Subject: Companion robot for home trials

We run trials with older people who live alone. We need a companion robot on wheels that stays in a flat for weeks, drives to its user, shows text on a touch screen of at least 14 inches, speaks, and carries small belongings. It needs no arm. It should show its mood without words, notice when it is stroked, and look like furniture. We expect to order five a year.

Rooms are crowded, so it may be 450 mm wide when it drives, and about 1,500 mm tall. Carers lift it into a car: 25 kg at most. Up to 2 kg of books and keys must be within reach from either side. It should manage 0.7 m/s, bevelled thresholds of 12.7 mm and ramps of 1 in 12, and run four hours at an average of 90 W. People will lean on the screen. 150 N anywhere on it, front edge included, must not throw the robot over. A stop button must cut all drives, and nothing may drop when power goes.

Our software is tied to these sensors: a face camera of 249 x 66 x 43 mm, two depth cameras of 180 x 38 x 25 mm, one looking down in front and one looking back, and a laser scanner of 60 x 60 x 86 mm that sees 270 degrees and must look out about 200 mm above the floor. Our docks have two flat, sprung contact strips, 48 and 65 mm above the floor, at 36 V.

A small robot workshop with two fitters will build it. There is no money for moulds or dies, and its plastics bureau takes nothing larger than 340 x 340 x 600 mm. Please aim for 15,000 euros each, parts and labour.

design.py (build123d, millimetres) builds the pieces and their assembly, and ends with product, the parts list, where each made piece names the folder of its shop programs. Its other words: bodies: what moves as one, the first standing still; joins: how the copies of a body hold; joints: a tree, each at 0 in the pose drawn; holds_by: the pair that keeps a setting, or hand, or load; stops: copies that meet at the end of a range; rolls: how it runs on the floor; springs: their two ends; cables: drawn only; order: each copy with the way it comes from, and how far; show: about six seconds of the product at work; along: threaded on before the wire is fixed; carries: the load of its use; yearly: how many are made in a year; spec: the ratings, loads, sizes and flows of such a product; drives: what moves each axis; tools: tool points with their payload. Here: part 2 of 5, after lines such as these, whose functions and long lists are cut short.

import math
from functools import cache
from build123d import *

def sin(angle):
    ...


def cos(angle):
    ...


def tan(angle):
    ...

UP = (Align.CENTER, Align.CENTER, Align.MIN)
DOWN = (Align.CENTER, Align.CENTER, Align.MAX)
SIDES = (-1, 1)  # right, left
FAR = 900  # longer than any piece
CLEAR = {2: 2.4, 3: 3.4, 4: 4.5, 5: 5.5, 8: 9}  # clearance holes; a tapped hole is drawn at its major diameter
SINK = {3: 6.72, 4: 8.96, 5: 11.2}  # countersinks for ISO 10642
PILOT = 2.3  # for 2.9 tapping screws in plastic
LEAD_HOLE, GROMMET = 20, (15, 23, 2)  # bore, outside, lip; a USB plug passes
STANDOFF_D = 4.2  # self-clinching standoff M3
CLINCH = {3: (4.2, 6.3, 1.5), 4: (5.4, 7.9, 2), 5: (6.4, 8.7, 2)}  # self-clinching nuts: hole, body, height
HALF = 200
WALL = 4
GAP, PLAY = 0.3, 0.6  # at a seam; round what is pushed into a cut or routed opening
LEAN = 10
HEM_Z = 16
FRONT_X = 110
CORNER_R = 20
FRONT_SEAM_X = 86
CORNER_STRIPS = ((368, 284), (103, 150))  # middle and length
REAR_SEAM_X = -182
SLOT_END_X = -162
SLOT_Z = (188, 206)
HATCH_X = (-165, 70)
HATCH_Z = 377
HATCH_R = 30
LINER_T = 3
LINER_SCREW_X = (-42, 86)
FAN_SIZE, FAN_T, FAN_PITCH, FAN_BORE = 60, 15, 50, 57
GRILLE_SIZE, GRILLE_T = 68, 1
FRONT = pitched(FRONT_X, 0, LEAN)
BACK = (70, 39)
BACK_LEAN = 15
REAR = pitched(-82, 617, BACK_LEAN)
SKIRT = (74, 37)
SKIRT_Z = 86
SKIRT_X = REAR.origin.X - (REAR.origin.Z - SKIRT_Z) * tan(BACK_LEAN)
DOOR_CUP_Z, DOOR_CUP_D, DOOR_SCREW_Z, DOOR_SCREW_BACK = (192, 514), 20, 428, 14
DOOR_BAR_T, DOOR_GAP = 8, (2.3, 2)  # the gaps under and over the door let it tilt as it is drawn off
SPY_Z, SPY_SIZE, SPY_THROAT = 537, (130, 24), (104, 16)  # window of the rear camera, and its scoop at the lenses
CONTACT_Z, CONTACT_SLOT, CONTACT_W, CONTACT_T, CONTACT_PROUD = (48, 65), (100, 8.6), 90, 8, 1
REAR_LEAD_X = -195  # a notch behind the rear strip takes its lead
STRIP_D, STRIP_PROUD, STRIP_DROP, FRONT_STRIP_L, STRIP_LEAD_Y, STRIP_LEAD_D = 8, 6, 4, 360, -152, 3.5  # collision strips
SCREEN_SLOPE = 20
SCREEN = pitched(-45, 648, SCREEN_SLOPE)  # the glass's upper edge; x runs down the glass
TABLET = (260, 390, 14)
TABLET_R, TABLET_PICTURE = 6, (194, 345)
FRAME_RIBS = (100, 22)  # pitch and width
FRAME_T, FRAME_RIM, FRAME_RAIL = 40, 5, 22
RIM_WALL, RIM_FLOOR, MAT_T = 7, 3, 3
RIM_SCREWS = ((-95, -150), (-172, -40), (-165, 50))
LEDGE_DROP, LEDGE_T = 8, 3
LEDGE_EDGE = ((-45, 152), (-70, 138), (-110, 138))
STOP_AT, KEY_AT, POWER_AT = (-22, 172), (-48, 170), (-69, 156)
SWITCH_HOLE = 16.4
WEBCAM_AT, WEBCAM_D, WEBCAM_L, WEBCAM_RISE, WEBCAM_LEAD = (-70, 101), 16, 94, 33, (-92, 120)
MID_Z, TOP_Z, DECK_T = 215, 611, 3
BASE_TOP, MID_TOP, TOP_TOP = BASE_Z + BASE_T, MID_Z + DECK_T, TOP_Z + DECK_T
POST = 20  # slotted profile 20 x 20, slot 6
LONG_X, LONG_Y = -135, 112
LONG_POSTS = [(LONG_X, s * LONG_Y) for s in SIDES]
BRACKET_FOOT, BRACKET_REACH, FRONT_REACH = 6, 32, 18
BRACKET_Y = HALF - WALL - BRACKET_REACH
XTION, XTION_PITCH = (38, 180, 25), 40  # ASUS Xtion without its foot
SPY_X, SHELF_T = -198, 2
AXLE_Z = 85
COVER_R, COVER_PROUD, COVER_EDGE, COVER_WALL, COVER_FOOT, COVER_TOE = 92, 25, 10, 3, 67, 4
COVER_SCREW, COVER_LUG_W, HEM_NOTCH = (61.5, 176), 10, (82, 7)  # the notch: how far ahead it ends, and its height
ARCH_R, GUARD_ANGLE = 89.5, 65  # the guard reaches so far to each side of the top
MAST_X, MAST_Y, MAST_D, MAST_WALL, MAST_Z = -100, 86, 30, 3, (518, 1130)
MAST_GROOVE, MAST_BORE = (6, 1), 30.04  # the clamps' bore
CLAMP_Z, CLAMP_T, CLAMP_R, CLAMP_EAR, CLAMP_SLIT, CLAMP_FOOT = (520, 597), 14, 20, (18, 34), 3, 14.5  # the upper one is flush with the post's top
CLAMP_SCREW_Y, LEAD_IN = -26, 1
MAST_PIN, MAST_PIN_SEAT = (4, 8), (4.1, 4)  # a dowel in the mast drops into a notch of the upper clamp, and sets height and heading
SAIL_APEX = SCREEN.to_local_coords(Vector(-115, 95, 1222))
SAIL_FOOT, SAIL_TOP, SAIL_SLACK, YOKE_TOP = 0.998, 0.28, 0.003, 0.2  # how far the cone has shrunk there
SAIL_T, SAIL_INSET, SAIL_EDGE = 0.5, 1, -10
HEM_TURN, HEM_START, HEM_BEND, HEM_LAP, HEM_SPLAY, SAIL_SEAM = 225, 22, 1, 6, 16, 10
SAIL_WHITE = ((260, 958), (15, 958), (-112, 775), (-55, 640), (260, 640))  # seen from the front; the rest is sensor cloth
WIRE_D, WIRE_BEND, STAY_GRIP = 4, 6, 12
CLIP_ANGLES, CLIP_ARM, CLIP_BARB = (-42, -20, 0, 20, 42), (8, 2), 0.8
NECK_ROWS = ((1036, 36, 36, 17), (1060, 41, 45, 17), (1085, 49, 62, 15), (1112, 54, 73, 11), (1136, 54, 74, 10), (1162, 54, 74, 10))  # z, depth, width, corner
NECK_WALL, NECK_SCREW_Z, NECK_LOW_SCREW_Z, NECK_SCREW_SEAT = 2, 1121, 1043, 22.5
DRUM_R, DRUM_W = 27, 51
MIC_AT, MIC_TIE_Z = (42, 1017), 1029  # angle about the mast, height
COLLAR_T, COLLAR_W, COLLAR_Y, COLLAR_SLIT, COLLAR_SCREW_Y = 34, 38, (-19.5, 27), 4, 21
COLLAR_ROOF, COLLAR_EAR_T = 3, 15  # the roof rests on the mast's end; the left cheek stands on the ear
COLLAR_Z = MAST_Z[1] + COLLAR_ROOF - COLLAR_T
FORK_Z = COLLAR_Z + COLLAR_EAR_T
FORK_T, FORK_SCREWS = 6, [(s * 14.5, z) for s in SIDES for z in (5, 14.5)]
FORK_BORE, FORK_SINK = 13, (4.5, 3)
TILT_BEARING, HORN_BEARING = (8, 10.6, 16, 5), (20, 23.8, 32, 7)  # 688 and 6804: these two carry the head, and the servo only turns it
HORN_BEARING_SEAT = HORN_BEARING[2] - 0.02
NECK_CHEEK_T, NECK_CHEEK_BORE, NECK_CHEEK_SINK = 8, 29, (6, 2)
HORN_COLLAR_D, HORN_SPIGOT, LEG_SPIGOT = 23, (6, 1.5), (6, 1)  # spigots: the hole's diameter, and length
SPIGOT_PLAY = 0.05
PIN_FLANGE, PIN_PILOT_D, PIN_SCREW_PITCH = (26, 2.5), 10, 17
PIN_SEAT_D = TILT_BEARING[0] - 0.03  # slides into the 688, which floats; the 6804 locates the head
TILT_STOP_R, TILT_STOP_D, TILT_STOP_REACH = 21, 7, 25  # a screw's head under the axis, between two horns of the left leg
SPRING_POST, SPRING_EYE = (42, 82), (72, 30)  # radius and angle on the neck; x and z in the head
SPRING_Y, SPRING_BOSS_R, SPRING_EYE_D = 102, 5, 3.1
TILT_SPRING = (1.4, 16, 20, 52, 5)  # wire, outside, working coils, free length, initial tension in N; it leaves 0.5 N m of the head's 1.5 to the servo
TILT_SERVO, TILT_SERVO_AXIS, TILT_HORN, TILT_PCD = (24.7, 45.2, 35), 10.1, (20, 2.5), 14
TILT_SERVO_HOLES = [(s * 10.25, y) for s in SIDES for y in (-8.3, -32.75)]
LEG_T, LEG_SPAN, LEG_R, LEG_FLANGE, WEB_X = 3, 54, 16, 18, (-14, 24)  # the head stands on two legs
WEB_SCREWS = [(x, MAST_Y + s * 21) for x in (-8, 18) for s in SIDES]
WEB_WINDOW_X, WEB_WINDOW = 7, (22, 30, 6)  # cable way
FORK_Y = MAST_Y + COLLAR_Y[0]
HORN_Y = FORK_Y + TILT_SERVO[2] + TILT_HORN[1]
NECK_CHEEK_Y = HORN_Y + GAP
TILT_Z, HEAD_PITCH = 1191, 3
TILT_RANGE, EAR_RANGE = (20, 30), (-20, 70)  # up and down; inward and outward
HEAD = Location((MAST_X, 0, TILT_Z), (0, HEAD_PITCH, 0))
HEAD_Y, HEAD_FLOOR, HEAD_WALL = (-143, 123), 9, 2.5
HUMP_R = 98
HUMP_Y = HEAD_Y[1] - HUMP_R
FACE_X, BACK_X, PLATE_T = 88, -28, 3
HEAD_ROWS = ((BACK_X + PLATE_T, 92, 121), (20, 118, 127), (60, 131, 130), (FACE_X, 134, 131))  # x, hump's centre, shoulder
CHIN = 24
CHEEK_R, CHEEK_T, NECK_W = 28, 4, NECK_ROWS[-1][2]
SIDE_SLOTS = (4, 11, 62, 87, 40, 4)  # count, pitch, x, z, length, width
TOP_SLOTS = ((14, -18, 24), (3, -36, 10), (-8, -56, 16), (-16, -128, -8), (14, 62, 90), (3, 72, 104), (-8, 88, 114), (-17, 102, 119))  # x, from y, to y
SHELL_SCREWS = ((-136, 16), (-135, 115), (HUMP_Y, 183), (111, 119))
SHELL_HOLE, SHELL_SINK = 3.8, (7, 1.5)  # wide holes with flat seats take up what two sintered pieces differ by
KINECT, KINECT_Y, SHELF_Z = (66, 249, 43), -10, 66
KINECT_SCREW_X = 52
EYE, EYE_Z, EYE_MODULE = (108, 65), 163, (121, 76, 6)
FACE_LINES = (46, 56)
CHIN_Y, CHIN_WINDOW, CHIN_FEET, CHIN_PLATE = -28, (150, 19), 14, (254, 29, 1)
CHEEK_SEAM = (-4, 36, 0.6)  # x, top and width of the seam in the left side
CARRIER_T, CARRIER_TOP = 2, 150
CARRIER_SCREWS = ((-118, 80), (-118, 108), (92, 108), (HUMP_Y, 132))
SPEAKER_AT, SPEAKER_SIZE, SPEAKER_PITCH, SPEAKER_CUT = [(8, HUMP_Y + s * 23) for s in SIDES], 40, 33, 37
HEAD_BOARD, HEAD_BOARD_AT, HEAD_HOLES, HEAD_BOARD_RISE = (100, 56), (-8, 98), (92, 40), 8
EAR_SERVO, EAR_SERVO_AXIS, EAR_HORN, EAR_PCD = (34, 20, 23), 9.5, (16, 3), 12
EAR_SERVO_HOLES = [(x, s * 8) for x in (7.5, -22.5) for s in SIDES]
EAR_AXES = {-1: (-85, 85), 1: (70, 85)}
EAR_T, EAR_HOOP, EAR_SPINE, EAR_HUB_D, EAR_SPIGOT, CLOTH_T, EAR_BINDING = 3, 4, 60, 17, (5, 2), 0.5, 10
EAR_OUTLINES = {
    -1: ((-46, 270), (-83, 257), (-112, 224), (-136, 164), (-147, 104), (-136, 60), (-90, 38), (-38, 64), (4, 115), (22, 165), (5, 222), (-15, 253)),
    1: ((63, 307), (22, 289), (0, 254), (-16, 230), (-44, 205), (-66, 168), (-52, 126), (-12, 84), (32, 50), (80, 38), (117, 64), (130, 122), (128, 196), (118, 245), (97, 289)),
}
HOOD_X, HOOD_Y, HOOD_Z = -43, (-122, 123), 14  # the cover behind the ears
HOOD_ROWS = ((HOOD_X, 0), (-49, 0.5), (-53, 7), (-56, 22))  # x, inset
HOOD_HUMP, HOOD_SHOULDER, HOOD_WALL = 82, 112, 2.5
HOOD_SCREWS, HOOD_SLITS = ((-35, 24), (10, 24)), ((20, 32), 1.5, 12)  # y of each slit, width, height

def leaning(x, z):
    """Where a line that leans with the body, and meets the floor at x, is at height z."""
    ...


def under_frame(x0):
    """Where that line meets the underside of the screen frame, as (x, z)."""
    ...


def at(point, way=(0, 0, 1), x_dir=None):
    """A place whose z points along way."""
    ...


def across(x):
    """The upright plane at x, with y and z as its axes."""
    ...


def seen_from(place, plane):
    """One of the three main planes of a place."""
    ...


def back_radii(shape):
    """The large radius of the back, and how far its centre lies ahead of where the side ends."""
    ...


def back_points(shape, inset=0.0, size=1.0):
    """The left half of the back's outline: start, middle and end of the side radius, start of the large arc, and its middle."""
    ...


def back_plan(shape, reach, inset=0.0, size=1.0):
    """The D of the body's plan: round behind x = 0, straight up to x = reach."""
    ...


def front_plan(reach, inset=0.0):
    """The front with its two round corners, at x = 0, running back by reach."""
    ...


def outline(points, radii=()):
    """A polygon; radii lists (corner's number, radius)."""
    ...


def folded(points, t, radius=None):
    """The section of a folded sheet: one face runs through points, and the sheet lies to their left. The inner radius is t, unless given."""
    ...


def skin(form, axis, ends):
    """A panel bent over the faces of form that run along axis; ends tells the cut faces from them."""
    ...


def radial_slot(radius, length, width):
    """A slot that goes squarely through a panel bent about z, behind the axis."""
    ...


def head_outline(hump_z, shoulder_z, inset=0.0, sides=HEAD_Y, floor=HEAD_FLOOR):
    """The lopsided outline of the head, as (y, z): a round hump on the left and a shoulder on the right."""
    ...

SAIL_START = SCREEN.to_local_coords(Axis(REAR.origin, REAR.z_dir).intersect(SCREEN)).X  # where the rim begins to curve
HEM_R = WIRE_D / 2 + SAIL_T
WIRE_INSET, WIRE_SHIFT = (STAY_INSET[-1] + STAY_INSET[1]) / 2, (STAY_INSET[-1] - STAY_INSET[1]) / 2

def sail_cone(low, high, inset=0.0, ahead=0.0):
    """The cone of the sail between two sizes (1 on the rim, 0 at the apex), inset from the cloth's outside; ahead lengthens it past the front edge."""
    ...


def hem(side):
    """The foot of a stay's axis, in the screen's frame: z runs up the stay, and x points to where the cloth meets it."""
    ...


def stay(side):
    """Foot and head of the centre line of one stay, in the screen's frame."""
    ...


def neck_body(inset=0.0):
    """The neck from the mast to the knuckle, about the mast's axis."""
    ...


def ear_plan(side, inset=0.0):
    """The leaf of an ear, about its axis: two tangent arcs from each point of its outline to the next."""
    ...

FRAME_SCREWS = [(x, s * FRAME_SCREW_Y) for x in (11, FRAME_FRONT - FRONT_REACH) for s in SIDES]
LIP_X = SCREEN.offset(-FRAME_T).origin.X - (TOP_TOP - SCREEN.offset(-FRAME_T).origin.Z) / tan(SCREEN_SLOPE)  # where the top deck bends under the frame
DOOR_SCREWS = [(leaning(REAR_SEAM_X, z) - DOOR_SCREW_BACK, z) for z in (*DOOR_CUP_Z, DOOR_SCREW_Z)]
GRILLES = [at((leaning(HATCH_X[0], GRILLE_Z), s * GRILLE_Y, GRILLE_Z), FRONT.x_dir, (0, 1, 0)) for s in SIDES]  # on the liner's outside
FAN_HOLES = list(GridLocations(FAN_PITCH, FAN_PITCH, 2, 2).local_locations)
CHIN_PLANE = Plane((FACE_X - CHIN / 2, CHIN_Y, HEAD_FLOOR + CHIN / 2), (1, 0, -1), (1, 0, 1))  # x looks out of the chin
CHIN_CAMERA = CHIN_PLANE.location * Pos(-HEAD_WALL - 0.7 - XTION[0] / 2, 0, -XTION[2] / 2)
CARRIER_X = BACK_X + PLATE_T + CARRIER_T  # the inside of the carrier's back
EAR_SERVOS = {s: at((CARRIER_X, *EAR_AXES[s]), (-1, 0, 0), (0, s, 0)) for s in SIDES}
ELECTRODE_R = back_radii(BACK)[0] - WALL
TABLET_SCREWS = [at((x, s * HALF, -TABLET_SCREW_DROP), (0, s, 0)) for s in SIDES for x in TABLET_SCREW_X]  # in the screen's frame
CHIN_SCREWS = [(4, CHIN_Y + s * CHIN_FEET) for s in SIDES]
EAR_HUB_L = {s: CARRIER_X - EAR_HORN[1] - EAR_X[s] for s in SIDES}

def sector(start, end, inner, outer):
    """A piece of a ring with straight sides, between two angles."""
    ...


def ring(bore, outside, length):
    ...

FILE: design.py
# ---------------------------------------------------------------- body panels


def make_side_panel():
    """Drawn as seen from the right, with x forward and y up."""
    def seam(x, z):
        return leaning(x, z), z

    rear, front, top = REAR_SEAM_X + GAP, FRONT_SEAM_X, TOP_TOP - GAP
    hatch = [seam(HATCH_X[0] - PLAY, FAR), seam(HATCH_X[0] - PLAY, HATCH_Z - PLAY), seam(HATCH_X[1] + PLAY, HATCH_Z - PLAY), seam(HATCH_X[1] + PLAY, FAR)]
    with BuildPart() as panel:
        with BuildSketch():
            add(outline([seam(rear, HEM_Z), seam(front, HEM_Z), under_frame(front), (LIP_X + GAP / tan(SCREEN_SLOPE), top), seam(rear, top)]))
            add(outline(hatch, [(1, HATCH_R + PLAY), (2, HATCH_R + PLAY)]), mode=Mode.SUBTRACT)
            add(outline([*(seam(SLOT_END_X, z) for z in SLOT_Z), *((FAR, z) for z in SLOT_Z[::-1])], [(0, 2), (1, 2)]), mode=Mode.SUBTRACT)
            with Locations((0, AXLE_Z)):
                Circle(ARCH_R, mode=Mode.SUBTRACT)
            with Locations((-COVER_FOOT, 0)):  # the cover's lugs pass here
                Rectangle(COVER_FOOT + HEM_NOTCH[0], HEM_Z + HEM_NOTCH[1], align=Align.MIN, mode=Mode.SUBTRACT)
        extrude(amount=WALL)
    return panel.part


def front_wall(corners):
    """The part of the front, with its round corners, that lies within a side view."""
    with BuildPart() as form:
        with BuildSketch(FRONT):
            add(front_plan((FRONT_X - FRONT_SEAM_X) * cos(LEAN)))
        extrude(amount=FAR)
        with BuildSketch(Plane.XZ):
            add(outline(corners))
        extrude(amount=FAR, both=True, mode=Mode.INTERSECT)
    return skin(form.part, FRONT.z_dir, lambda face: face.normal_at().X < -0.9)


def make_front_panel():
    return front_wall([(0, SLOT_Z[1]), (FAR / 3, SLOT_Z[1]), under_frame(2 * FRONT_X), under_frame(0)])


def make_front_skirt():
    return front_wall([(0, HEM_Z), (FAR / 3, HEM_Z), (FAR / 3, SLOT_Z[0]), (0, SLOT_Z[0])])


def corner_strip(length):
    """Lies inside a front corner and laps the seam; z runs up the corner."""
    seam = (FRONT_X - FRONT_SEAM_X) * cos(LEAN)
    with BuildPart() as strip:
        with BuildSketch():
            add(folded([(-WALL, -CORNER_R - 14), (-WALL, -WALL), (-seam - 9, -WALL)], WALL, CORNER_R - 2 * WALL))
        extrude(amount=length / 2, both=True)
    return strip.part


def make_upper_corner_strip():
    return corner_strip(CORNER_STRIPS[0][1])


def make_lower_corner_strip():
    return corner_strip(CORNER_STRIPS[1][1])


def make_rear_skirt():
    with BuildPart() as form:
        with BuildSketch(Plane.XY.offset(HEM_Z)), Locations((SKIRT_X, 0)):
            add(back_plan(SKIRT, 100))
        extrude(amount=SKIRT_Z - HEM_Z)
        split(bisect_by=Plane((REAR_SEAM_X, 0, 0), z_dir=-FRONT.x_dir))
    with BuildPart() as skirt:
        add(skin(form.part, Vector(0, 0, 1), lambda face: False))
        with Locations(*[(SKIRT_X + back_radii(SKIRT)[1], 0, z) for z in CONTACT_Z]):
            add(radial_slot(back_radii(SKIRT)[0], *CONTACT_SLOT), mode=Mode.SUBTRACT)
        with BuildSketch(Plane.XZ), Locations((REAR_LEAD_X, HEM_Z)):
            SlotCenterToCenter(STRIP_D, STRIP_LEAD_D + 1, rotation=90)
        extrude(amount=HALF, mode=Mode.SUBTRACT)
    return skirt.part


SPY_DROP = (REAR.from_local_coords((back_points(BACK)[-1][0], 0, 0)).Z - SPY_Z) / cos(BACK_LEAN)
SPY = REAR.location * Pos(back_radii(BACK)[1], 0, -SPY_DROP)  # on the axis of the large radius, level with the rear camera's window


def make_rear_door():
    with BuildPart() as form:
        with BuildSketch(REAR):
            add(back_plan(BACK, 100))
        extrude(amount=FAR, both=True)
        with BuildSketch(Plane.XZ):
            low, high = SKIRT_Z + DOOR_GAP[0], TOP_TOP - DOOR_GAP[1]
            add(outline([(-FAR, low), (leaning(REAR_SEAM_X - 1, low), low), (leaning(REAR_SEAM_X - 1, high), high), (-FAR, high)]))
        extrude(amount=FAR, both=True, mode=Mode.INTERSECT)
    with BuildPart() as door:
        add(skin(form.part, REAR.z_dir, lambda face: False))
        with Locations(SPY):
            add(radial_slot(back_radii(BACK)[0], *SPY_SIZE), mode=Mode.SUBTRACT)
        with BuildSketch(Plane.XZ):
            with Locations(*DOOR_SCREWS[:2]):
                Circle(DOOR_CUP_D / 2 + 0.2)
            with Locations(DOOR_SCREWS[2]):
                Circle(CLEAR[3] / 2)
        extrude(amount=FAR, both=True, mode=Mode.SUBTRACT)
    return door.part


def make_camera_scoop():
    """Lines the way from the door's window to the rear camera's lenses."""
    lens, mouth = across(SPY_X - XTION[0] / 2 - 1.5).shift_origin((SPY_X - XTION[0] / 2 - 1.5, 0, SPY_Z)), SPY * across(-ELECTRODE_R).location
    with BuildPart() as scoop:
        for wall, mode in ((3, Mode.ADD), (0, Mode.SUBTRACT)):
            for plane, (long, wide) in ((Plane(mouth), SPY_SIZE), (lens, SPY_THROAT)):
                with BuildSketch(plane):
                    SlotOverall(long + 2 * wall + 16 * (plane is not lens), wide + 2 * wall)
            loft(ruled=True, mode=mode)
        with Locations(SPY):
            Cylinder(ELECTRODE_R, FAR, mode=Mode.INTERSECT)
    return scoop.part


def make_door_bar():
    """Backs the rear seam and takes the door's screws. Drawn like the side panel."""
    low, high = SKIRT_Z + 15, DOOR_CUP_Z[1] + 14
    with BuildPart() as bar:
        with BuildSketch():
            add(outline([(leaning(REAR_SEAM_X, low) - 27, low), (leaning(REAR_SEAM_X, low) + 15, low), (leaning(REAR_SEAM_X, high) + 15, high), (leaning(REAR_SEAM_X, high) - 19.5, high)], [(k, 3) for k in range(4)]))
            with Locations(*DOOR_SCREWS):
                Circle(4 / 2, mode=Mode.SUBTRACT)  # M3 inserts
        extrude(amount=DOOR_BAR_T)
    return bar.part


def make_door_cup():
    """Takes a thumb screw; once that is out, its steep wall is the finger hold for drawing the door off."""
    with BuildPart() as cup:
        with BuildSketch(Plane.XZ):
            add(outline([(CLEAR[3] / 2, 0), (DOOR_CUP_D / 2 - 0.4, 0), (DOOR_CUP_D / 2, WALL / 2), (DOOR_CUP_D / 2, WALL), (DOOR_CUP_D / 2 - 1.2, WALL), (DOOR_CUP_D / 2 - 1.6, 1.5), (CLEAR[3] / 2, 1.5)]))
        revolve(axis=Axis.Z)
    return cup.part


def bracket(lean, reach, hole):
    """Glued to a panel at x = 0, which leans away by lean; its foot lies on z = 0 with a screw at -reach."""
    tall, wide = 26, 30
    with BuildPart() as angle:
        with BuildSketch(Plane.XZ):
            add(outline([(0, 0), (tall * tan(lean), tall), (tall * tan(lean) - 3, tall), (BRACKET_FOOT * tan(lean) - 3, BRACKET_FOOT), (-8, BRACKET_FOOT), (-8, 0)]))
        extrude(amount=wide / 2, both=True)
        with BuildSketch(), Locations((-(reach + 8) / 2, 0)):
            RectangleRounded(reach + 8, 20, 3)
        extrude(amount=BRACKET_FOOT)
        with BuildSketch(Plane.XZ.offset(7), Plane.XZ.offset(-10)):  # two gussets
            add(outline([(-1, 1), (tall * tan(lean) - 2, tall - 2), (-reach, 1)]))
        extrude(amount=3)
        with Locations((-reach, 0)):
            Hole(hole / 2)
    return angle.part


def make_panel_bracket():
    return bracket(0, BRACKET_REACH, 5)


def make_front_bracket():
    return bracket(LEAN, FRONT_REACH, 5)


def make_liner():
    def corner(x, z):
        return leaning(x, z), z

    rear_top, front_top = under_frame(HATCH_X[0])[1] - DECK_T - 2.5, under_frame(HATCH_X[1])[1] - 1
    with BuildPart() as liner:
        with BuildSketch(Plane.XZ):
            add(folded([corner(HATCH_X[0], rear_top), corner(HATCH_X[0], HATCH_Z), corner(HATCH_X[1], HATCH_Z), corner(HATCH_X[1], front_top)], LINER_T, HATCH_R - LINER_T))
        extrude(amount=HALF, both=True)
        with Locations(*[(x, s * BRACKET_Y, HATCH_Z) for x in LINER_SCREW_X for s in SIDES]):
            Hole(CLEAR[4] / 2, depth=2 * LINER_T)
        with Locations(*GRILLES):
            Hole(FAN_BORE / 2, depth=2 * LINER_T)
            with Locations(*FAN_HOLES):
                Hole(CLEAR[5] / 2, depth=2 * LINER_T)
    return liner.part


def make_fan_grille():
    pitch = 7.5
    with BuildPart() as grille:
        with BuildSketch():
            RectangleRounded(GRILLE_SIZE, GRILLE_SIZE, 5)
            with Locations(*FAN_HOLES):
                Circle(CLEAR[5] / 2, mode=Mode.SUBTRACT)
            cells = [(pitch * (i + j / 2), pitch * j * cos(30)) for i in range(-5, 6) for j in range(-5, 6)]
            with Locations(*[c for c in cells if math.hypot(*c) < FAN_BORE / 2 - 1]):
                RegularPolygon(pitch / 2 - 0.6, 6, major_radius=False, rotation=30, mode=Mode.SUBTRACT)
        extrude(amount=GRILLE_T)
    return grille.part


FRAME_DRAFT = SCREEN_SLOPE - LEAN  # the frame's front is flush with the body's
FRAME_END = SCREEN.to_local_coords(Axis(FRONT.origin, FRONT.z_dir).intersect(SCREEN)).X
FRAME_WINDOW_X = (FRAME_RAIL, TABLET[0] - 16)
RIB_EDGES = [(FRAME_RIBS[0] + s * FRAME_RIBS[1]) / 2 for s in SIDES]
FRAME_WINDOWS = [(FRAME_RAIL - HALF, -RIB_EDGES[1]), (-RIB_EDGES[0], RIB_EDGES[0]), (RIB_EDGES[1], HALF - FRAME_RAIL)]
STRIP_HOLE = at((FRAME_END + 1.5, STRIP_LEAD_Y, -STRIP_DROP - STRIP_D / 2), (sin(25), 0, cos(25)))  # for the front strip's lead
FRAME_SINK = 7.5  # counterbores under the tablet


def make_screen_frame():
    """Drawn in the screen's frame: z = 0 is the glass."""
    with BuildPart() as frame:
        with BuildSketch(), Locations((FRAME_END, 0)):
            add(front_plan(FRAME_END + 30))
        extrude(amount=FRAME_T / cos(FRAME_DRAFT), dir=(sin(FRAME_DRAFT), 0, -cos(FRAME_DRAFT)))
        split(bisect_by=across(-FRAME_RIM))
        with BuildSketch(), Locations((TABLET[0] / 2, 0)):
            RectangleRounded(TABLET[0] + 2 * PLAY, TABLET[1] + 2 * PLAY, TABLET_R + PLAY)
        extrude(amount=-TABLET[2], mode=Mode.SUBTRACT)
        with BuildSketch():
            for low, high in FRAME_WINDOWS:
                with Locations((sum(FRAME_WINDOW_X) / 2, (low + high) / 2)):
                    RectangleRounded(FRAME_WINDOW_X[1] - FRAME_WINDOW_X[0], high - low, 12)
        extrude(amount=-FRAME_T, mode=Mode.SUBTRACT)
        with Locations((0, 0, -TABLET[2])), Locations(*FRAME_SCREWS):
            CounterBoreHole(CLEAR[4] / 2, 5, FRAME_SINK, depth=FRAME_T)
        with Locations(*TABLET_SCREWS):
            CounterSinkHole(CLEAR[3] / 2, SINK[3] / 2, FRAME_RIM, 90)
        with Locations(STRIP_HOLE):
            Hole(STRIP_LEAD_D / 2)
    return frame.part


def rim_form(inset):
    with BuildPart() as form:
        with BuildSketch(REAR):
            add(back_plan(BACK, 100, inset))
        extrude(amount=150, both=True)
        split(bisect_by=Plane.XY.offset(TOP_TOP))
        split(bisect_by=SCREEN, keep=Keep.BOTTOM)
        split(bisect_by=Plane(SCREEN.from_local_coords((-FRAME_RIM - GAP, 0, 0)), z_dir=-SCREEN.x_dir))
    return form.part


def ledge_plan(inset):
    edge = [(-FRAME_RIM - GAP - inset, LEDGE_EDGE[0][1] + inset), *((x - 0.3 * inset, y + inset) for x, y in LEDGE_EDGE)]
    return outline([*edge, (edge[-1][0], HALF), (edge[0][0], HALF)], [(1, 15), (2, 15)])


RIM_SLANT = Rot(50, 0, 0) * Pos(0, 0, -TOP_TOP)  # as it stands in the sintering chamber


def make_rim():
    """The wall of the tray, with the ledge for the switches and the clips for the sail's frame."""
    ledge = SCREEN.offset(-LEDGE_DROP)
    big_r, ahead = back_radii(BACK)
    with BuildPart() as rim:
        add(rim_form(0))
        with BuildPart(mode=Mode.SUBTRACT):  # the tray
            add(rim_form(RIM_WALL))
            split(bisect_by=Plane.XY.offset(TOP_TOP + RIM_FLOOR))
            extrude(ledge * ledge_plan(0), amount=-100, mode=Mode.SUBTRACT)
        with BuildPart(mode=Mode.SUBTRACT):  # the room under the ledge
            extrude(ledge.offset(-LEDGE_T) * ledge_plan(2.5), amount=-100)
            add(rim_form(WALL), mode=Mode.INTERSECT)
        with Locations(ledge), Locations(STOP_AT, KEY_AT, POWER_AT):
            Hole(SWITCH_HOLE / 2, depth=LEDGE_T + 1)
        with Locations(Plane.XY.offset(TOP_TOP + RIM_FLOOR)):
            with Locations((MAST_X, MAST_Y)):
                Hole(MAST_D / 2 + 0.5, depth=RIM_FLOOR)
            with Locations(*LONG_POSTS):
                Cylinder(5.5, RIM_FLOOR, align=DOWN, mode=Mode.SUBTRACT)
            with Locations(WEBCAM_LEAD):
                Hole(GROMMET[1] / 2 + 0.5, depth=RIM_FLOOR)
            with Locations(*RIM_SCREWS):
                CounterSinkHole(CLEAR[3] / 2, SINK[3] / 2, RIM_FLOOR, 90)
        for angle in CLIP_ANGLES:
            spot = SCREEN.location * Pos(SAIL_START + ahead, WIRE_SHIFT, 0) * Rot(0, 0, angle) * Pos(WIRE_INSET - big_r, 0, 0)
            with BuildSketch(seen_from(spot, Plane.XZ)):
                mouth, top = WIRE_D - CLIP_BARB, WIRE_D + CLIP_ARM[1]
                add(outline([(0, 0), (0, mouth), (-2, mouth), (-2.7, WIRE_D), (-2.7, top), (CLIP_ARM[0] + 3, top), (CLIP_ARM[0] + 3, -8), (0, -20)], [(5, 2)]))
                with Locations((0, WIRE_D / 2 + 0.05)):
                    Circle(WIRE_D / 2 + 0.05, mode=Mode.SUBTRACT)
                with Locations((-1.5, WIRE_D - 0.9)):  # frees the arm, and squares the barb
                    Rectangle(CLIP_ARM[0] + 1.5, 1, align=Align.MIN, mode=Mode.SUBTRACT)
            extrude(amount=5, both=True)
    with BuildPart() as slanted:
        with Locations(RIM_SLANT):
            add(rim.part)
    return slanted.part


def make_tray_mat():
    with BuildPart() as mat:
        with BuildSketch():
            with Locations((REAR.origin.X + 1, 0)):
                add(back_plan(SKIRT, 18, RIM_WALL + 1))
            add(outline([(0, LEDGE_EDGE[0][1] - 1), (-98, LEDGE_EDGE[0][1] - 1), (-122, LEDGE_EDGE[1][1] - 1), (-HALF, LEDGE_EDGE[1][1] - 1), (-HALF, HALF), (0, HALF)]), mode=Mode.SUBTRACT)
            with Locations((MAST_X, MAST_Y)):
                Circle(MAST_D / 2 + 0.5, mode=Mode.SUBTRACT)
            with Locations(WEBCAM_AT):
                Rectangle(16, 26, mode=Mode.SUBTRACT)
            with Locations(WEBCAM_LEAD):  # the lead is laid in through a slit
                Circle(3, mode=Mode.SUBTRACT)
                Rectangle(1.5, HALF, align=(Align.CENTER, Align.MIN), mode=Mode.SUBTRACT)
        extrude(amount=MAT_T)
    return mat.part


# ---------------------------------------------------------------- mast, sail and neck


MAST_GROOVE_L = NECK_ROWS[0][0] - MAST_Z[0]
MAST_PIN_Z = CLAMP_Z[1] + CLAMP_T - MAST_PIN_SEAT[1] + MAST_PIN[0] / 2


def make_mast():
    length = MAST_Z[1] - MAST_Z[0]
    with BuildPart() as mast:
        add(ring(MAST_D - 2 * MAST_WALL, MAST_D, length))
        with BuildSketch(across(MAST_D / 2)):
            SlotCenterToCenter(2 * MAST_GROOVE_L, MAST_GROOVE[0], rotation=90)
        extrude(amount=-MAST_GROOVE[1], mode=Mode.SUBTRACT)
        with Locations(across(0)), Locations((0, NECK_SCREW_Z - MAST_Z[0])):  # the neck's screws pin the collar here
            Hole(CLEAR[3] / 2)
        with Locations(across(MAST_D / 2)), Locations((0, NECK_LOW_SCREW_Z - MAST_Z[0])):
            Hole(3 / 2, depth=2 * MAST_WALL)
        with Locations(at((0, MAST_D / 2, MAST_PIN_Z - MAST_Z[0]), (0, 1, 0))):
            Hole(MAST_PIN[0] / 2, depth=2 * MAST_WALL)
    return mast.part


def clamp_plan():
    """A ring, and a foot that lies on two faces of the left post."""
    back, side = LONG_X + POST / 2 - MAST_X, LONG_Y - POST / 2 - MAST_Y
    with BuildSketch() as plan:
        Circle(CLAMP_R)
        Rectangle(*CLAMP_EAR, align=(Align.CENTER, Align.MAX))
        with Locations((back - POST + 1, side - CLAMP_FOOT)):
            Rectangle(POST - 1 + CLAMP_FOOT, POST + CLAMP_FOOT, align=Align.MIN)
        fillet([v for v in plan.vertices() if abs(math.hypot(v.X, v.Y) - CLAMP_R) < 1e-3], 3.5)
        with Locations((back, side)):
            Rectangle(POST, POST, align=(Align.MAX, Align.MIN), mode=Mode.SUBTRACT)
            with Locations((-2, 2)):  # clears the post's corner
                Circle(3.5, mode=Mode.SUBTRACT)
    return plan.sketch


def make_mast_clamp():
    with BuildPart() as clamp:
        extrude(clamp_plan(), amount=CLAMP_T)
        with Locations((0, 0, CLAMP_T)):
            CounterSinkHole(MAST_BORE / 2, MAST_BORE / 2 + LEAD_IN, CLAMP_T, 90)
            Box(MAST_PIN_SEAT[0], 2 * CLAMP_R, MAST_PIN_SEAT[1], align=(Align.CENTER, Align.MIN, Align.MAX), mode=Mode.SUBTRACT)
        Box(CLAMP_SLIT, CLAMP_EAR[1], CLAMP_T, align=(Align.CENTER, Align.MAX, Align.MIN), mode=Mode.SUBTRACT)
        with Locations(across(0)):
            with Locations((CLAMP_SCREW_Y, CLAMP_T / 2)):
                Cylinder(CLEAR[5] / 2, CLAMP_R, align=UP, mode=Mode.SUBTRACT)
                Cylinder(5 / 2, CLAMP_R, align=DOWN, mode=Mode.SUBTRACT)
            with Locations((LONG_Y - MAST_Y, CLAMP_T / 2)):
                Hole(CLEAR[5] / 2)
        with Locations(Plane.XZ), Locations((LONG_X - MAST_X, CLAMP_T / 2)):
            Hole(CLEAR[5] / 2)
    return clamp.part


def sail_path():
    """The centre line of the sail's frame, in the screen's frame: down the right stay, round the rim and up the left one."""
    foot = {s: [Vector(x + SAIL_START, s * y + WIRE_SHIFT, WIRE_D / 2) for x, y in back_points(BACK, WIRE_INSET)] for s in SIDES}
    with BuildLine() as path:
        for s in SIDES:
            a, b, c, d = foot[s][:4]
            FilletPolyline(*stay(s)[::-1], a, radius=WIRE_BEND)
            ThreePointArc(a, b, c)
            Line(c, d)
        ThreePointArc(foot[-1][3], foot[1][4], foot[1][3])
    return path.wire()


def make_sail_frame():
    path = sail_path()
    with BuildPart() as frame:
        with BuildSketch(Plane(path @ 0, z_dir=path % 0)):
            Circle(WIRE_D / 2)
        sweep(path=path)
    return frame.part


def hem_fold(side):
    """The section of a hem: round the stay, back to the cloth, and along it for the stitches."""
    back = HEM_TURN - 180
    with BuildLine() as fold:
        wrap = CenterArc((0, 0), HEM_R, 0, -side * HEM_TURN)
        flap = PolarLine(wrap @ 1, (HEM_R - 2.1 * SAIL_T - HEM_BEND * (1 - cos(back)) - (wrap @ 1).X) / sin(back), direction=wrap % 1)
        bend = JernArc(flap @ 1, flap % 1, HEM_BEND, side * (back + HEM_SPLAY))
        PolarLine(bend @ 1, HEM_LAP, direction=bend % 1)
    return [wrap, flap, bend, fold.edges().sort_by_distance(bend @ 1 + bend % 1)[0]]


def sail_faces(low, high):
    return [f for f in sail_cone(low, high).faces() if abs(f.normal_at().dot(SCREEN.z_dir)) < 0.9 and f.normal_at().dot(SCREEN.x_dir) < 0.5]


def layer(faces, outside):
    """A cloth that lies on the outside or the inside of the sail's cone."""
    shell = Shell(faces)
    outward = max(shell.faces(), key=lambda face: face.area).normal_at().X < 0
    return Solid.thicken(shell, SAIL_T if outward == outside else -SAIL_T)


def sail_cloth(white):
    """One of the two cloths of the sail: a cone with a closed hem round each stay. The sensor cloth laps the white one by a seam's width."""
    top = SAIL_TOP + SAIL_SLACK
    faces = sail_faces(SAIL_FOOT, top)
    for s in SIDES:
        length = (SAIL_APEX - Vector(SAIL_EDGE, s * (HALF - SAIL_INSET))).length
        start = Plane(SCREEN.location * hem(s).offset(length * (1 - SAIL_FOOT)).location)
        faces += [Face.extrude(start.from_local_coords(edge), start.z_dir * length * (SAIL_FOOT - top)) for edge in hem_fold(s)]
    with BuildPart() as field:
        with BuildSketch(Plane.YZ):
            add(outline(SAIL_WHITE, [(1, 45), (2, 55)]))
            if white:
                offset(amount=SAIL_SEAM)
        extrude(amount=-FAR / 3)
    with BuildPart() as cloth:
        add(layer((Shell(faces) & field.part if white else Shell(faces) - field.part).faces(), outside=not white))
        for s in SIDES:  # the hem begins above the wire's bend
            with Locations(SCREEN.location * hem(s).location):
                with Locations((0, -s * (HEM_R + 0.5))):
                    Box(4 * HEM_R, 3 * HEM_R, 2 * HEM_START, mode=Mode.SUBTRACT)
                with Locations((HEM_R - 1.05 * SAIL_T, 0)):
                    Box(4 * HEM_R, 2 * (HEM_LAP + 2.6 * HEM_R), 2 * HEM_START, align=(Align.MAX, Align.CENTER, Align.CENTER), mode=Mode.SUBTRACT)
    return cloth.part


def make_sail():
    return sail_cloth(white=True)


def make_sensor_cloth():
    return sail_cloth(white=False)

def neck_half(side):
    """The front (1) or rear (-1) cover of the neck and the knuckle, about the mast's axis."""
    top, axis = NECK_ROWS[-1][0], Plane.XZ.shift_origin((0, 0, TILT_Z))
    screw = Plane((0, 0, NECK_SCREW_Z), z_dir=(side, 0, 0))
    with BuildPart() as half:
        add(neck_body())
        if side < 0:  # the yoke, in which the sail ends
            with Locations((-MAST_X, -MAST_Y)):
                add(sail_cone(SAIL_TOP - 0.001, YOKE_TOP, -1, ahead=8))
        for inset, mode in ((0, Mode.ADD), (NECK_WALL, Mode.SUBTRACT)):
            with BuildSketch(axis):
                Circle(DRUM_R - inset)
                Rectangle(2 * (DRUM_R - 3 - inset), TILT_Z - top + 1 + 2 * inset, align=(Align.CENTER, Align.MAX))
            extrude(amount=DRUM_W / 2 + inset, both=True, mode=mode)
        with BuildPart(mode=Mode.SUBTRACT):
            add(neck_body(NECK_WALL))
            with Locations((0, 0, NECK_LOW_SCREW_Z + 5)):
                Box(FAR, FAR, top - NECK_WALL - NECK_LOW_SCREW_Z - 5, align=UP, mode=Mode.INTERSECT)
        with Locations((0, 0, top)):
            Cylinder(MAST_D / 2 + 0.2, top, align=DOWN, mode=Mode.SUBTRACT)
        with BuildSketch(axis):  # way for the cables, hidden in the head over the whole tilt
            add(outline([(0, 0), *((2 * DRUM_R * cos(a), 2 * DRUM_R * sin(a)) for a in (42, 116))]))
        extrude(amount=DRUM_W / 2 - 6, both=True, mode=Mode.SUBTRACT)
        extrude(axis * sector(SPRING_POST[1] - 20, SPRING_POST[1] + 20, 1, 2 * DRUM_R), amount=-DRUM_W, mode=Mode.SUBTRACT)  # and for the spring's post
        with BuildSketch(screw.offset(COLLAR_W / 2)):
            Circle(5.5)
        extrude(amount=NECK_ROWS[-1][1] / 2 - COLLAR_W / 2 - 1)
        with Locations(screw.offset(NECK_SCREW_SEAT)):
            Cylinder(3.2, 10, align=UP, mode=Mode.SUBTRACT)
            Hole(CLEAR[3] / 2, depth=5)
        with Locations(Rot(0, 0, 90 - side * (90 - MIC_AT[0])) * Pos(MAST_D / 2, 0, NECK_ROWS[0][0])):  # for the lead of the microphone or the sail
            Cylinder(1.8, 2 * 14, mode=Mode.SUBTRACT)
        if side > 0:
            with Locations(across(NECK_ROWS[0][1] / 2)), Locations((0, NECK_LOW_SCREW_Z)):
                Cylinder(3.2, 5, align=UP, mode=Mode.SUBTRACT)
                Hole(CLEAR[3] / 2, depth=5)
        else:
            for s in SIDES:  # grooves for the stays, open to the front
                foot, head = (SCREEN.from_local_coords(p) - Vector(MAST_X, MAST_Y) for p in stay(s))
                with BuildSketch(Plane(head, z_dir=foot - head, x_dir=Vector(1, 0, 0) - (foot - head).normalized() * (foot - head).normalized().X).offset(-1.5)):
                    with Locations((10, 0)):
                        SlotCenterToCenter(20, WIRE_D + 0.2)
                extrude(amount=2 * STAY_GRIP, mode=Mode.SUBTRACT)
        split(bisect_by=Plane((side * 0.1, 0, 0), z_dir=(side, 0, 0)))
    return half.part


def make_neck_front():
    return neck_half(1)


def make_neck_rear():
    return neck_half(-1)


def make_neck_collar():
    """Caps the mast; a cheek of the fork is screwed to either side."""
    with BuildPart() as collar:
        with Locations((0, COLLAR_Y[0])):
            Box(COLLAR_W, COLLAR_Y[1] - COLLAR_Y[0], COLLAR_EAR_T, align=(Align.CENTER, Align.MIN, Align.MIN))
            Box(COLLAR_W, NECK_CHEEK_Y - FORK_Y, COLLAR_T, align=(Align.CENTER, Align.MIN, Align.MIN))
        with Locations(Rot(180, 0, 0)):
            CounterSinkHole(MAST_BORE / 2, MAST_BORE / 2 + LEAD_IN, COLLAR_T - COLLAR_ROOF, 90)
        with Locations((0, 0, COLLAR_T)):  # the cables leave here
            CounterSinkHole(MAST_D / 2 - MAST_WALL, MAST_D / 2 - MAST_WALL + LEAD_IN, COLLAR_ROOF, 90)
        Box(COLLAR_SLIT, COLLAR_Y[1], COLLAR_T, align=(Align.CENTER, Align.MIN, Align.MIN), mode=Mode.SUBTRACT)
        with Locations(across(0)):
            with Locations((0, NECK_SCREW_Z - COLLAR_Z)):
                Hole(3 / 2)
            with Locations((COLLAR_SCREW_Y, COLLAR_EAR_T / 2)):
                Cylinder(CLEAR[4] / 2, COLLAR_W, align=UP, mode=Mode.SUBTRACT)
                Cylinder(4 / 2, COLLAR_W, align=DOWN, mode=Mode.SUBTRACT)
        with Locations(*[Plane.XZ.offset(MAST_Y - y) for y in (FORK_Y, NECK_CHEEK_Y)]), Locations(*[(x, z + COLLAR_EAR_T) for x, z in FORK_SCREWS]):
            Hole(3 / 2, depth=7.5)
    return collar.part


FORK_HOLES = [(x, z + FORK_Z - TILT_Z) for x, z in FORK_SCREWS]


def fork_plan():
    with BuildSketch() as plan:
        Circle(COLLAR_W / 2)
        Rectangle(COLLAR_W, TILT_Z - FORK_Z, align=(Align.CENTER, Align.MAX))
    return plan.sketch


def make_neck_fork():
    """z = 0 bears on the collar and the servo; the tilt axis is z, and y is up."""
    with BuildPart() as fork:
        extrude(fork_plan(), amount=FORK_T)
        Hole(FORK_BORE / 2)
        Cylinder(TILT_BEARING[2] / 2, TILT_BEARING[3], align=UP, mode=Mode.SUBTRACT)  # H7 seat for a 688
        Cone(TILT_BEARING[2] / 2 + 0.3, TILT_BEARING[2] / 2, 0.3, align=UP, mode=Mode.SUBTRACT)
        with Locations(*FORK_HOLES):
            Hole(CLEAR[3] / 2)
        with Locations(*[(x, y, FORK_T) for x, y in TILT_SERVO_HOLES]):
            CounterBoreHole(CLEAR[2] / 2, FORK_SINK[0] / 2, FORK_SINK[1])
    return fork.part


SPRING_POST_AT = (-SPRING_POST[0] * cos(SPRING_POST[1]), SPRING_POST[0] * sin(SPRING_POST[1]))  # on the left cheek


def make_neck_cheek():
    """The left side of the fork, with a finger for the spring. z = 0 bears on the collar; the tilt axis is z, y is up and x back."""
    with BuildPart() as cheek:
        with BuildSketch() as plan:
            add(fork_plan())
            with Locations(Vector(SPRING_POST_AT) / 2):
                SlotCenterToCenter(SPRING_POST[0], 2 * SPRING_BOSS_R, rotation=180 - SPRING_POST[1])
            fillet([v for v in plan.vertices() if v.Y > 1 and abs(math.hypot(v.X, v.Y) - COLLAR_W / 2) < 1e-3], 6)
        extrude(amount=NECK_CHEEK_T)
        Hole(NECK_CHEEK_BORE / 2)
        with Locations(Rot(180, 0, 0)):
            CounterSinkHole(HORN_BEARING_SEAT / 2, HORN_BEARING[2] / 2 + 0.3, HORN_BEARING[3], 90)  # N7 seat for a 6804
        with Locations(*[(x, y, NECK_CHEEK_T) for x, y in FORK_HOLES]):
            CounterBoreHole(CLEAR[3] / 2, NECK_CHEEK_SINK[0] / 2, NECK_CHEEK_SINK[1])
        with Locations((0, -TILT_STOP_R)):
            Hole(4 / 2)
        with Locations(SPRING_POST_AT):
            Hole(3 / 2)
    return cheek.part


PIN_PILOT_L = FORK_Y - TILT_BEARING[3] - 0.2 - (MAST_Y - LEG_SPAN / 2 - LEG_T)
PIN_L = PIN_PILOT_L + TILT_BEARING[3]
HORN_SPACER_L, HORN_SEAT_L = MAST_Y + LEG_SPAN / 2 - HORN_Y, NECK_CHEEK_Y + HORN_BEARING[3] - HORN_Y


def make_pivot_pin():
    """Is pushed by hand through the pivot leg into its bearing; its flange bears on the leg's outside at z = 0, and two screws hold it there."""
    with BuildPart() as pin:
        Cylinder(PIN_FLANGE[0] / 2, PIN_FLANGE[1], align=DOWN)
        for d, length in ((PIN_PILOT_D - SPIGOT_PLAY, PIN_PILOT_L), (PIN_SEAT_D, PIN_L)):
            Cylinder(d / 2, length, align=UP)
            chamfer(pin.edges().sort_by(Axis.Z)[-1], 0.3)
        with Locations(Pos(0, 0, -PIN_FLANGE[1]) * Rot(180, 0, 0)), GridLocations(PIN_SCREW_PITCH, 0, 2, 1):
            CounterSinkHole(CLEAR[3] / 2, SINK[3] / 2, PIN_FLANGE[1], 90)
    return pin.part


def hub_steps(*steps):
    """A turned piece about z; each step is (diameter, from, to, chamfer at the lower end, at the upper end)."""
    with BuildPart() as hub:
        for d, low, high, *edges in steps:
            with BuildPart() as step:
                with Locations((0, 0, low)):
                    Cylinder(d / 2, high - low, align=UP)
                for end, size in zip((0, -1), edges):
                    if size:
                        chamfer(step.edges().filter_by(GeomType.CIRCLE).sort_by(Axis.Z)[end], size)
    return hub.part


def make_horn_spacer():
    """The journal in the left cheek's bearing. z = 0 bears on the servo's horn; a spigot centres it there, and another the leg."""
    with BuildPart() as spacer:
        add(hub_steps(
            (HORN_SPIGOT[0] - SPIGOT_PLAY, -HORN_SPIGOT[1], 0, 0.3, 0), (HORN_BEARING[0], 0, HORN_SEAT_L, 0.3, 0),
            (HORN_COLLAR_D, HORN_SEAT_L, HORN_SPACER_L), (LEG_SPIGOT[0] - SPIGOT_PLAY, HORN_SPACER_L, HORN_SPACER_L + LEG_SPIGOT[1], 0, 0.3),
        ))
        with PolarLocations(TILT_PCD / 2, 4):
            Hole(CLEAR[3] / 2)
    return spacer.part


TILT_SPRING_ENDS = (Vector(MAST_X - SPRING_POST_AT[0], SPRING_Y, TILT_Z + SPRING_POST_AT[1]), (HEAD * Pos(SPRING_EYE[0], SPRING_Y, SPRING_EYE[1])).position)
TILT_SPRING_L = (TILT_SPRING_ENDS[1] - TILT_SPRING_ENDS[0]).length


def make_tilt_spring():
    wire, outside = TILT_SPRING[:2]
    return ring(outside - 2 * wire, outside, TILT_SPRING_L)


# ---------------------------------------------------------------- head: drawn in the head's frame, but for the face and chin plates and the ears


def stop_gap():
    """What the head of the stop screw sweeps out of the left leg."""
    with BuildSketch() as gap:
        add(sector(-90 - TILT_RANGE[0], TILT_RANGE[1] - 90, 0.1, 2 * TILT_STOP_REACH))
        offset(amount=TILT_STOP_D / 2)
        Circle(TILT_STOP_R - TILT_STOP_D / 2 - 1, mode=Mode.SUBTRACT)
    return gap.sketch


def tilt_leg(side):
    """An angle from the tilt axis up to the carrier's shelf. The left one has the stop horns and the arm for the spring."""
    top, inner = SHELF_Z - CARRIER_T - LEG_T, MAST_Y + side * LEG_SPAN / 2
    with BuildPart() as leg:
        with BuildSketch(Plane.YZ):
            add(folded([(inner, -TILT_STOP_REACH), (inner, top), (inner - side * LEG_FLANGE, top)][::-side], LEG_T))
        extrude(amount=FAR, both=True)
        with BuildSketch(Plane.XZ):
            add(outline([(-LEG_R, -LEG_R), (LEG_R, -LEG_R), (LEG_R, LEG_R + 2), (WEB_X[1], top - 15), (WEB_X[1], FAR), (WEB_X[0], FAR), (WEB_X[0], top - 15), (-LEG_R, LEG_R + 2)], [(0, LEG_R - 0.5), (1, LEG_R - 0.5)]))
            if side > 0:
                with BuildSketch():
                    Circle(TILT_STOP_REACH)
                    add(outline([(-TILT_STOP_REACH, -FAR), (TILT_STOP_REACH, -FAR), (TILT_STOP_REACH, -2), (LEG_R, LEG_R), (-LEG_R, LEG_R), (-TILT_STOP_REACH, -2)]), mode=Mode.INTERSECT)
                add(stop_gap(), mode=Mode.SUBTRACT)
                x, z = SPRING_EYE
                add(outline([(0, LEG_R), (x + SPRING_BOSS_R, z - SPRING_BOSS_R), (x + SPRING_BOSS_R, z + SPRING_BOSS_R), (0, top - 15)], [(1, 4), (2, 4)]))
        extrude(amount=-FAR, mode=Mode.INTERSECT)
        with Locations(Plane.XZ.offset(-inner)):
            if side < 0:
                Hole(PIN_PILOT_D / 2)
                with GridLocations(PIN_SCREW_PITCH, 0, 2, 1):
                    Hole(3 / 2)
            else:
                Hole(LEG_SPIGOT[0] / 2)
                with PolarLocations(TILT_PCD / 2, 4):
                    Hole(CLEAR[3] / 2)
                with Locations(SPRING_EYE):
                    Hole(SPRING_EYE_D / 2)
        with BuildSketch(Plane.XY.offset(top)):
            with Locations(*WEB_SCREWS):
                Circle(CLEAR[3] / 2)
            with Locations((WEB_WINDOW_X, MAST_Y)):
                RectangleRounded(WEB_WINDOW[0] + 4, WEB_WINDOW[1] + 4, WEB_WINDOW[2] + 2)
        extrude(amount=LEG_T, mode=Mode.SUBTRACT)
    return leg.part


def make_pivot_leg():
    return tilt_leg(-1)


def make_horn_leg():
    return tilt_leg(1)


def make_head_carrier():
    """A shelf for the Kinect, a back for the ear servos and the board, and a top for the loudspeakers."""
    with BuildPart() as carrier:
        with BuildSketch(Plane.XZ):
            add(folded([(70, SHELF_Z), (CARRIER_X, SHELF_Z), (CARRIER_X, CARRIER_TOP), (34, CARRIER_TOP)], CARRIER_T))
        extrude(amount=FAR / 4, both=True)
        with BuildSketch(Plane.YZ):
            tab = [HUMP_Y + s * 48 for s in SIDES]
            add(outline([(-126, 0), (116, 0), (116, 74), (104, 86), (104, 116), (tab[1], 126), (tab[1], FAR), (tab[0], FAR), (tab[0], 126), (-70, 124), (-126, 115)]))
        extrude(amount=FAR, both=True, mode=Mode.INTERSECT)
        with BuildSketch(Plane.XY.offset(SHELF_Z)):
            with Locations((KINECT_SCREW_X, KINECT_Y)):
                Circle(6.8 / 2)  # 1/4-20 camera screw
            with Locations(*WEB_SCREWS, *CHIN_SCREWS):
                Circle(CLINCH[3][0] / 2)
            with Locations((WEB_WINDOW_X, MAST_Y)):
                RectangleRounded(*WEB_WINDOW)
        extrude(amount=-CARRIER_T, mode=Mode.SUBTRACT)
        with BuildSketch(Plane.XY.offset(CARRIER_TOP)), Locations(*SPEAKER_AT):
            Circle(SPEAKER_CUT / 2)
            with GridLocations(SPEAKER_PITCH, SPEAKER_PITCH, 2, 2):
                Circle(CLINCH[3][0] / 2)
        extrude(amount=CARRIER_T, mode=Mode.SUBTRACT)
        with Locations(across(CARRIER_X)):
            with Locations(*CARRIER_SCREWS):
                Hole(CLINCH[3][0] / 2, depth=CARRIER_T)
            with Locations(HEAD_BOARD_AT), GridLocations(*HEAD_HOLES, 2, 2):
                Hole(STANDOFF_D / 2, depth=CARRIER_T)
        with Locations(*EAR_SERVOS.values()):
            Hole(EAR_HORN[0] / 2 + 0.3, depth=CARRIER_T)
            with Locations(*EAR_SERVO_HOLES):
                Hole(CLEAR[2] / 2, depth=CARRIER_T)
    return carrier.part


def make_chin_bracket():
    """Hangs the downward camera under the shelf."""
    seat = Plane(CHIN_CAMERA)
    tip, under = seat.from_local_coords((10, 0, 0)), SHELF_Z - CARRIER_T
    with BuildPart() as hanger:
        with BuildSketch(Plane.XZ.offset(-CHIN_Y)):
            add(folded([(tip.X, tip.Z), (tip.X - (under - tip.Z), under), (-4, under)], CARRIER_T))
        extrude(amount=XTION_PITCH / 2 + 8, both=True)
        with Locations(seat), GridLocations(0, XTION_PITCH, 1, 2):
            Hole(CLEAR[3] / 2, depth=CARRIER_T)
        with Locations(*[(x, y, under) for x, y in CHIN_SCREWS]):
            Hole(CLEAR[3] / 2, depth=CARRIER_T)
    return hanger.part


def head_body(inset):
    with BuildPart() as body:
        for x, hump_z, shoulder_z in HEAD_ROWS:
            with BuildSketch(across(x)):
                add(head_outline(hump_z, shoulder_z, inset))
        loft()
        split(bisect_by=Plane(CHIN_PLANE.origin - CHIN_PLANE.x_dir * inset, z_dir=-CHIN_PLANE.x_dir))
    return body.part


def face_plan(inset):
    with BuildSketch() as plan:
        add(head_outline(*HEAD_ROWS[-1][1:], inset, floor=HEAD_FLOOR + CHIN))
    return plan.sketch


CHIN_FACE = seen_from(CHIN_PLANE.location, Plane.YZ)


def chin_plan(extra=0.0):
    with BuildSketch() as plan:
        with Locations((sum(HEAD_Y) / 2 - CHIN_Y, 0)):
            RectangleRounded(CHIN_PLATE[0] + 2 * extra, CHIN_PLATE[1] + 2 * extra, 3)
    return plan.sketch


def make_head_shell():
    rear, (count, pitch, slot_x, slot_z, slot_l, slot_w) = HEAD_ROWS[0][0], SIDE_SLOTS
    with BuildPart() as shell:
        add(head_body(0))
        with BuildPart(mode=Mode.SUBTRACT):
            add(head_body(HEAD_WALL))
            split(bisect_by=across(FACE_X - PLATE_T - 2), keep=Keep.BOTTOM)
        extrude(across(FACE_X) * face_plan(HEAD_WALL + 2.5), amount=-PLATE_T - 3, mode=Mode.SUBTRACT)
        extrude(across(FACE_X) * face_plan(2), amount=-PLATE_T, mode=Mode.SUBTRACT)  # seat of the face plate
        with Locations((rear, MAST_Y, HEAD_FLOOR)):  # the knuckle enters here
            Box(2 * (DRUM_R + 2 - rear), NECK_W - 2 * CHEEK_T, 2 * HEAD_WALL + 2, mode=Mode.SUBTRACT)
        for y in (MAST_Y + NECK_W / 2, MAST_Y - NECK_W / 2 + CHEEK_T):  # cheeks
            with BuildSketch(Plane.XZ.offset(-y + 0.05)):
                Circle(CHEEK_R)
                Rectangle(2 * CHEEK_R, CHEEK_R, align=(Align.CENTER, Align.MIN), mode=Mode.SUBTRACT)
                add(outline([(-CHEEK_R, 0), (CHEEK_R, 0), (CHEEK_R, HEAD_FLOOR - 5), (CHEEK_R + 6, HEAD_FLOOR + 1), (CHEEK_R + 6, HEAD_FLOOR + HEAD_WALL), (rear, HEAD_FLOOR + HEAD_WALL), (rear, HEAD_FLOOR - GAP), (-CHEEK_R, HEAD_FLOOR - GAP)]))
            extrude(amount=CHEEK_T - 0.1)
        with BuildSketch(Plane.XZ), Locations((slot_x, slot_z)), GridLocations(pitch, 0, count, 1):
            SlotOverall(slot_l, slot_w, rotation=90)
        extrude(amount=FAR, both=True, mode=Mode.SUBTRACT)
        with BuildSketch(Plane.XY.offset(112)):
            for x, right, left in TOP_SLOTS:
                with Locations((x, (right + left) / 2)):
                    SlotOverall(left - right, 3, rotation=90)
        extrude(amount=HUMP_R + 20, mode=Mode.SUBTRACT)
        with BuildSketch(CHIN_FACE):
            SlotOverall(*CHIN_WINDOW)
        extrude(amount=-HEAD_WALL - 1, mode=Mode.SUBTRACT)
        extrude(CHIN_FACE * chin_plan(GAP), amount=-CHIN_PLATE[2], mode=Mode.SUBTRACT)  # seat of the chin plate
        with BuildSketch(Plane.XZ.offset(-HEAD_Y[1])):
            seam_x, seam_z, seam_w = CHEEK_SEAM
            add(folded([(seam_x, -CHEEK_R), (seam_x, seam_z), (rear - 1, seam_z)], seam_w, 4))
        extrude(amount=seam_w, mode=Mode.SUBTRACT)
        with BuildSketch(across(rear)), Locations(*SHELL_SCREWS):
            Circle(5.8)
        extrude(amount=6.5)
        with Locations(across(rear)), Locations(*SHELL_SCREWS):
            Hole(4 / 2, depth=6.5)  # M3 inserts
    return shell.part


def make_head_back():
    with BuildPart() as back:
        extrude(across(BACK_X) * head_outline(*HEAD_ROWS[0][1:]), amount=PLATE_T)
        with Locations((BACK_X, MAST_Y, HEAD_FLOOR)):  # clears the knuckle
            Box(3 * PLATE_T, DRUM_W + 2, 12, mode=Mode.SUBTRACT)
        with Locations(*EAR_SERVOS.values()), Locations((-7, 0)):
            Box(40, 25, 4 * PLATE_T, mode=Mode.SUBTRACT)
        with Locations(*[at((BACK_X, y, z), (-1, 0, 0)) for y, z in CARRIER_SCREWS]):
            CounterSinkHole(CLEAR[3] / 2, SINK[3] / 2, PLATE_T, 90)
        with Locations(*[at((BACK_X, y, z), (-1, 0, 0)) for y, z in SHELL_SCREWS]):
            CounterBoreHole(SHELL_HOLE / 2, SHELL_SINK[0] / 2, SHELL_SINK[1], PLATE_T)
        with BuildSketch(across(BACK_X + PLATE_T)), Locations(*HOOD_SCREWS):
            Circle(4.5)
        extrude(amount=8)
        with Locations(across(BACK_X)), Locations(*HOOD_SCREWS):
            Hole(PILOT / 2, depth=10)
    return back.part


def make_ear_hood():
    """Stands off behind the ears and hides their roots."""
    with BuildPart() as hood:
        for wall, mode in ((0, Mode.ADD), (HOOD_WALL, Mode.SUBTRACT)):
            for k, (x, inset) in enumerate(HOOD_ROWS):
                with BuildSketch(across(x + wall * k / (len(HOOD_ROWS) - 1))):
                    add(head_outline(HOOD_HUMP, HOOD_SHOULDER, inset + wall, HOOD_Y, HOOD_Z))
            loft(ruled=True, mode=mode)
        with Locations((HOOD_X - 3, HOOD_Y[0] + 2, HOOD_Z + 1)):  # the bar that it stands on
            Box(BACK_X - HOOD_X + 3, MAST_Y - DRUM_W / 2 - HOOD_Y[0] - 4, 3, align=Align.MIN)
        with BuildSketch(across(BACK_X)), Locations(*HOOD_SCREWS):
            Circle(5.5)
        extrude(amount=HOOD_ROWS[-2][0] + 1 - BACK_X)
        with Locations(across(BACK_X - 4)), Locations(*HOOD_SCREWS):
            Cylinder(3.2, 30, align=DOWN, mode=Mode.SUBTRACT)
            Hole(CLEAR[3] / 2)
        with Locations(*[(HOOD_X - 3.5, y, HOOD_Z) for y in HOOD_SLITS[0]]):
            Box(20, *HOOD_SLITS[1:], align=(Align.MAX, Align.CENTER, Align.MIN), mode=Mode.SUBTRACT)
    return hood.part


def make_face_plate():
    """Drawn as seen from the front."""
    with BuildPart() as face:
        with BuildSketch():
            add(face_plan(2.4))
            with Locations((KINECT_Y, SHELF_Z + KINECT[2] / 2)):
                RectangleRounded(KINECT[1] + 2 * PLAY, KINECT[2] + 2 * PLAY, 1, mode=Mode.SUBTRACT)
            with Locations((HUMP_Y, EYE_Z)):
                RectangleRounded(EYE[0] + 0.4, EYE[1] + 0.4, 2, mode=Mode.SUBTRACT)
        extrude(amount=PLATE_T)
        with Locations(*[(KINECT_Y, z, PLATE_T) for z in FACE_LINES]):
            Box(KINECT[1], 0.6, 0.3, align=DOWN, mode=Mode.SUBTRACT)
    return face.part


def make_chin_plate():
    """Carries the gloss of the face on under the chin."""
    with BuildPart() as plate:
        with BuildSketch():
            add(chin_plan())
            SlotOverall(*CHIN_WINDOW, mode=Mode.SUBTRACT)
        extrude(amount=CHIN_PLATE[2])
    return plate.part


def ear_hoop(side):
    """A springy rim with a tapered spine and two spokes; z = 0 is its front."""
    root, tip = EAR_SPINE / 2, Vector(*EAR_OUTLINES[side][0]) - Vector(*EAR_AXES[side])
    with BuildPart() as hoop:
        extrude(ear_plan(side, CLOTH_T), amount=EAR_T, dir=(0, 0, -1))
        with BuildSketch() as windows:
            add(ear_plan(side, CLOTH_T + EAR_HOOP))
            Circle(root, mode=Mode.SUBTRACT)
            Rectangle(FAR, 2 * EAR_HOOP, mode=Mode.SUBTRACT)
            add(outline([(-root, 0), (root, 0), (tip.X + EAR_HOOP / 2, tip.Y), (tip.X - EAR_HOOP / 2, tip.Y)]), mode=Mode.SUBTRACT)
        extrude(windows.sketch, amount=EAR_T, dir=(0, 0, -1), mode=Mode.SUBTRACT)
        Hole(EAR_SPIGOT[0] / 2)
        with PolarLocations(EAR_PCD / 2, 4):
            Hole(CLEAR[2] / 2)
    return hoop.part


def ear_hub(side):
    """One spigot centres it in the servo's horn, the other centres the hoop."""
    d, long, body = EAR_SPIGOT[0] - SPIGOT_PLAY, EAR_SPIGOT[1], EAR_HUB_L[side]
    with BuildPart() as hub:
        add(hub_steps((d, -long, 0, 0.3, 0), (EAR_HUB_D, 0, body), (d, body, body + long, 0, 0.3)))
        with PolarLocations(EAR_PCD / 2, 4):
            Hole(CLEAR[2] / 2)
    return hub.part


def make_right_ear_hub():
    return ear_hub(-1)


def make_left_ear_hub():
    return ear_hub(1)


def make_right_ear_hoop():
    return ear_hoop(-1)


def make_left_ear_hoop():
    return ear_hoop(1)


def ear_cloth(side):
    with BuildPart() as cloth:
        extrude(ear_plan(side, CLOTH_T), amount=CLOTH_T, dir=(0, 0, 1))
        Hole(EAR_HUB_D / 2 + 1)
    return cloth.part


def make_right_ear_cloth():
    return ear_cloth(-1)


def make_left_ear_cloth():
    return ear_cloth(1)


# ---------------------------------------------------------------- bought parts

HEADS = {  # diameter, height
    "cap": {2: (3.8, 2), 3: (5.5, 3), 4: (7, 4), 5: (8.5, 5)},
    "button": {3: (5.7, 1.65), 4: (7.6, 2.2), 5: (9.5, 2.75), 6.35: (11.1, 3.35), 8: (14, 4.4)},
    "pan": {2.9: (5.5, 2.4), 4.8: (9.1, 4)},
}
KEY_AF = {2: 1.5, 2.9: 2, 3: 2, 4: 2.5, 4.8: 3, 5: 3, 6.35: 4, 8: 5}
NUTS = {3: (5.5, 2.4, 4), 5: (8, 4.7, 6.2), 8: (13, 6.8, 9.2), 16: (18, 3, 3)}  # across flats, height, height over the nylon ring
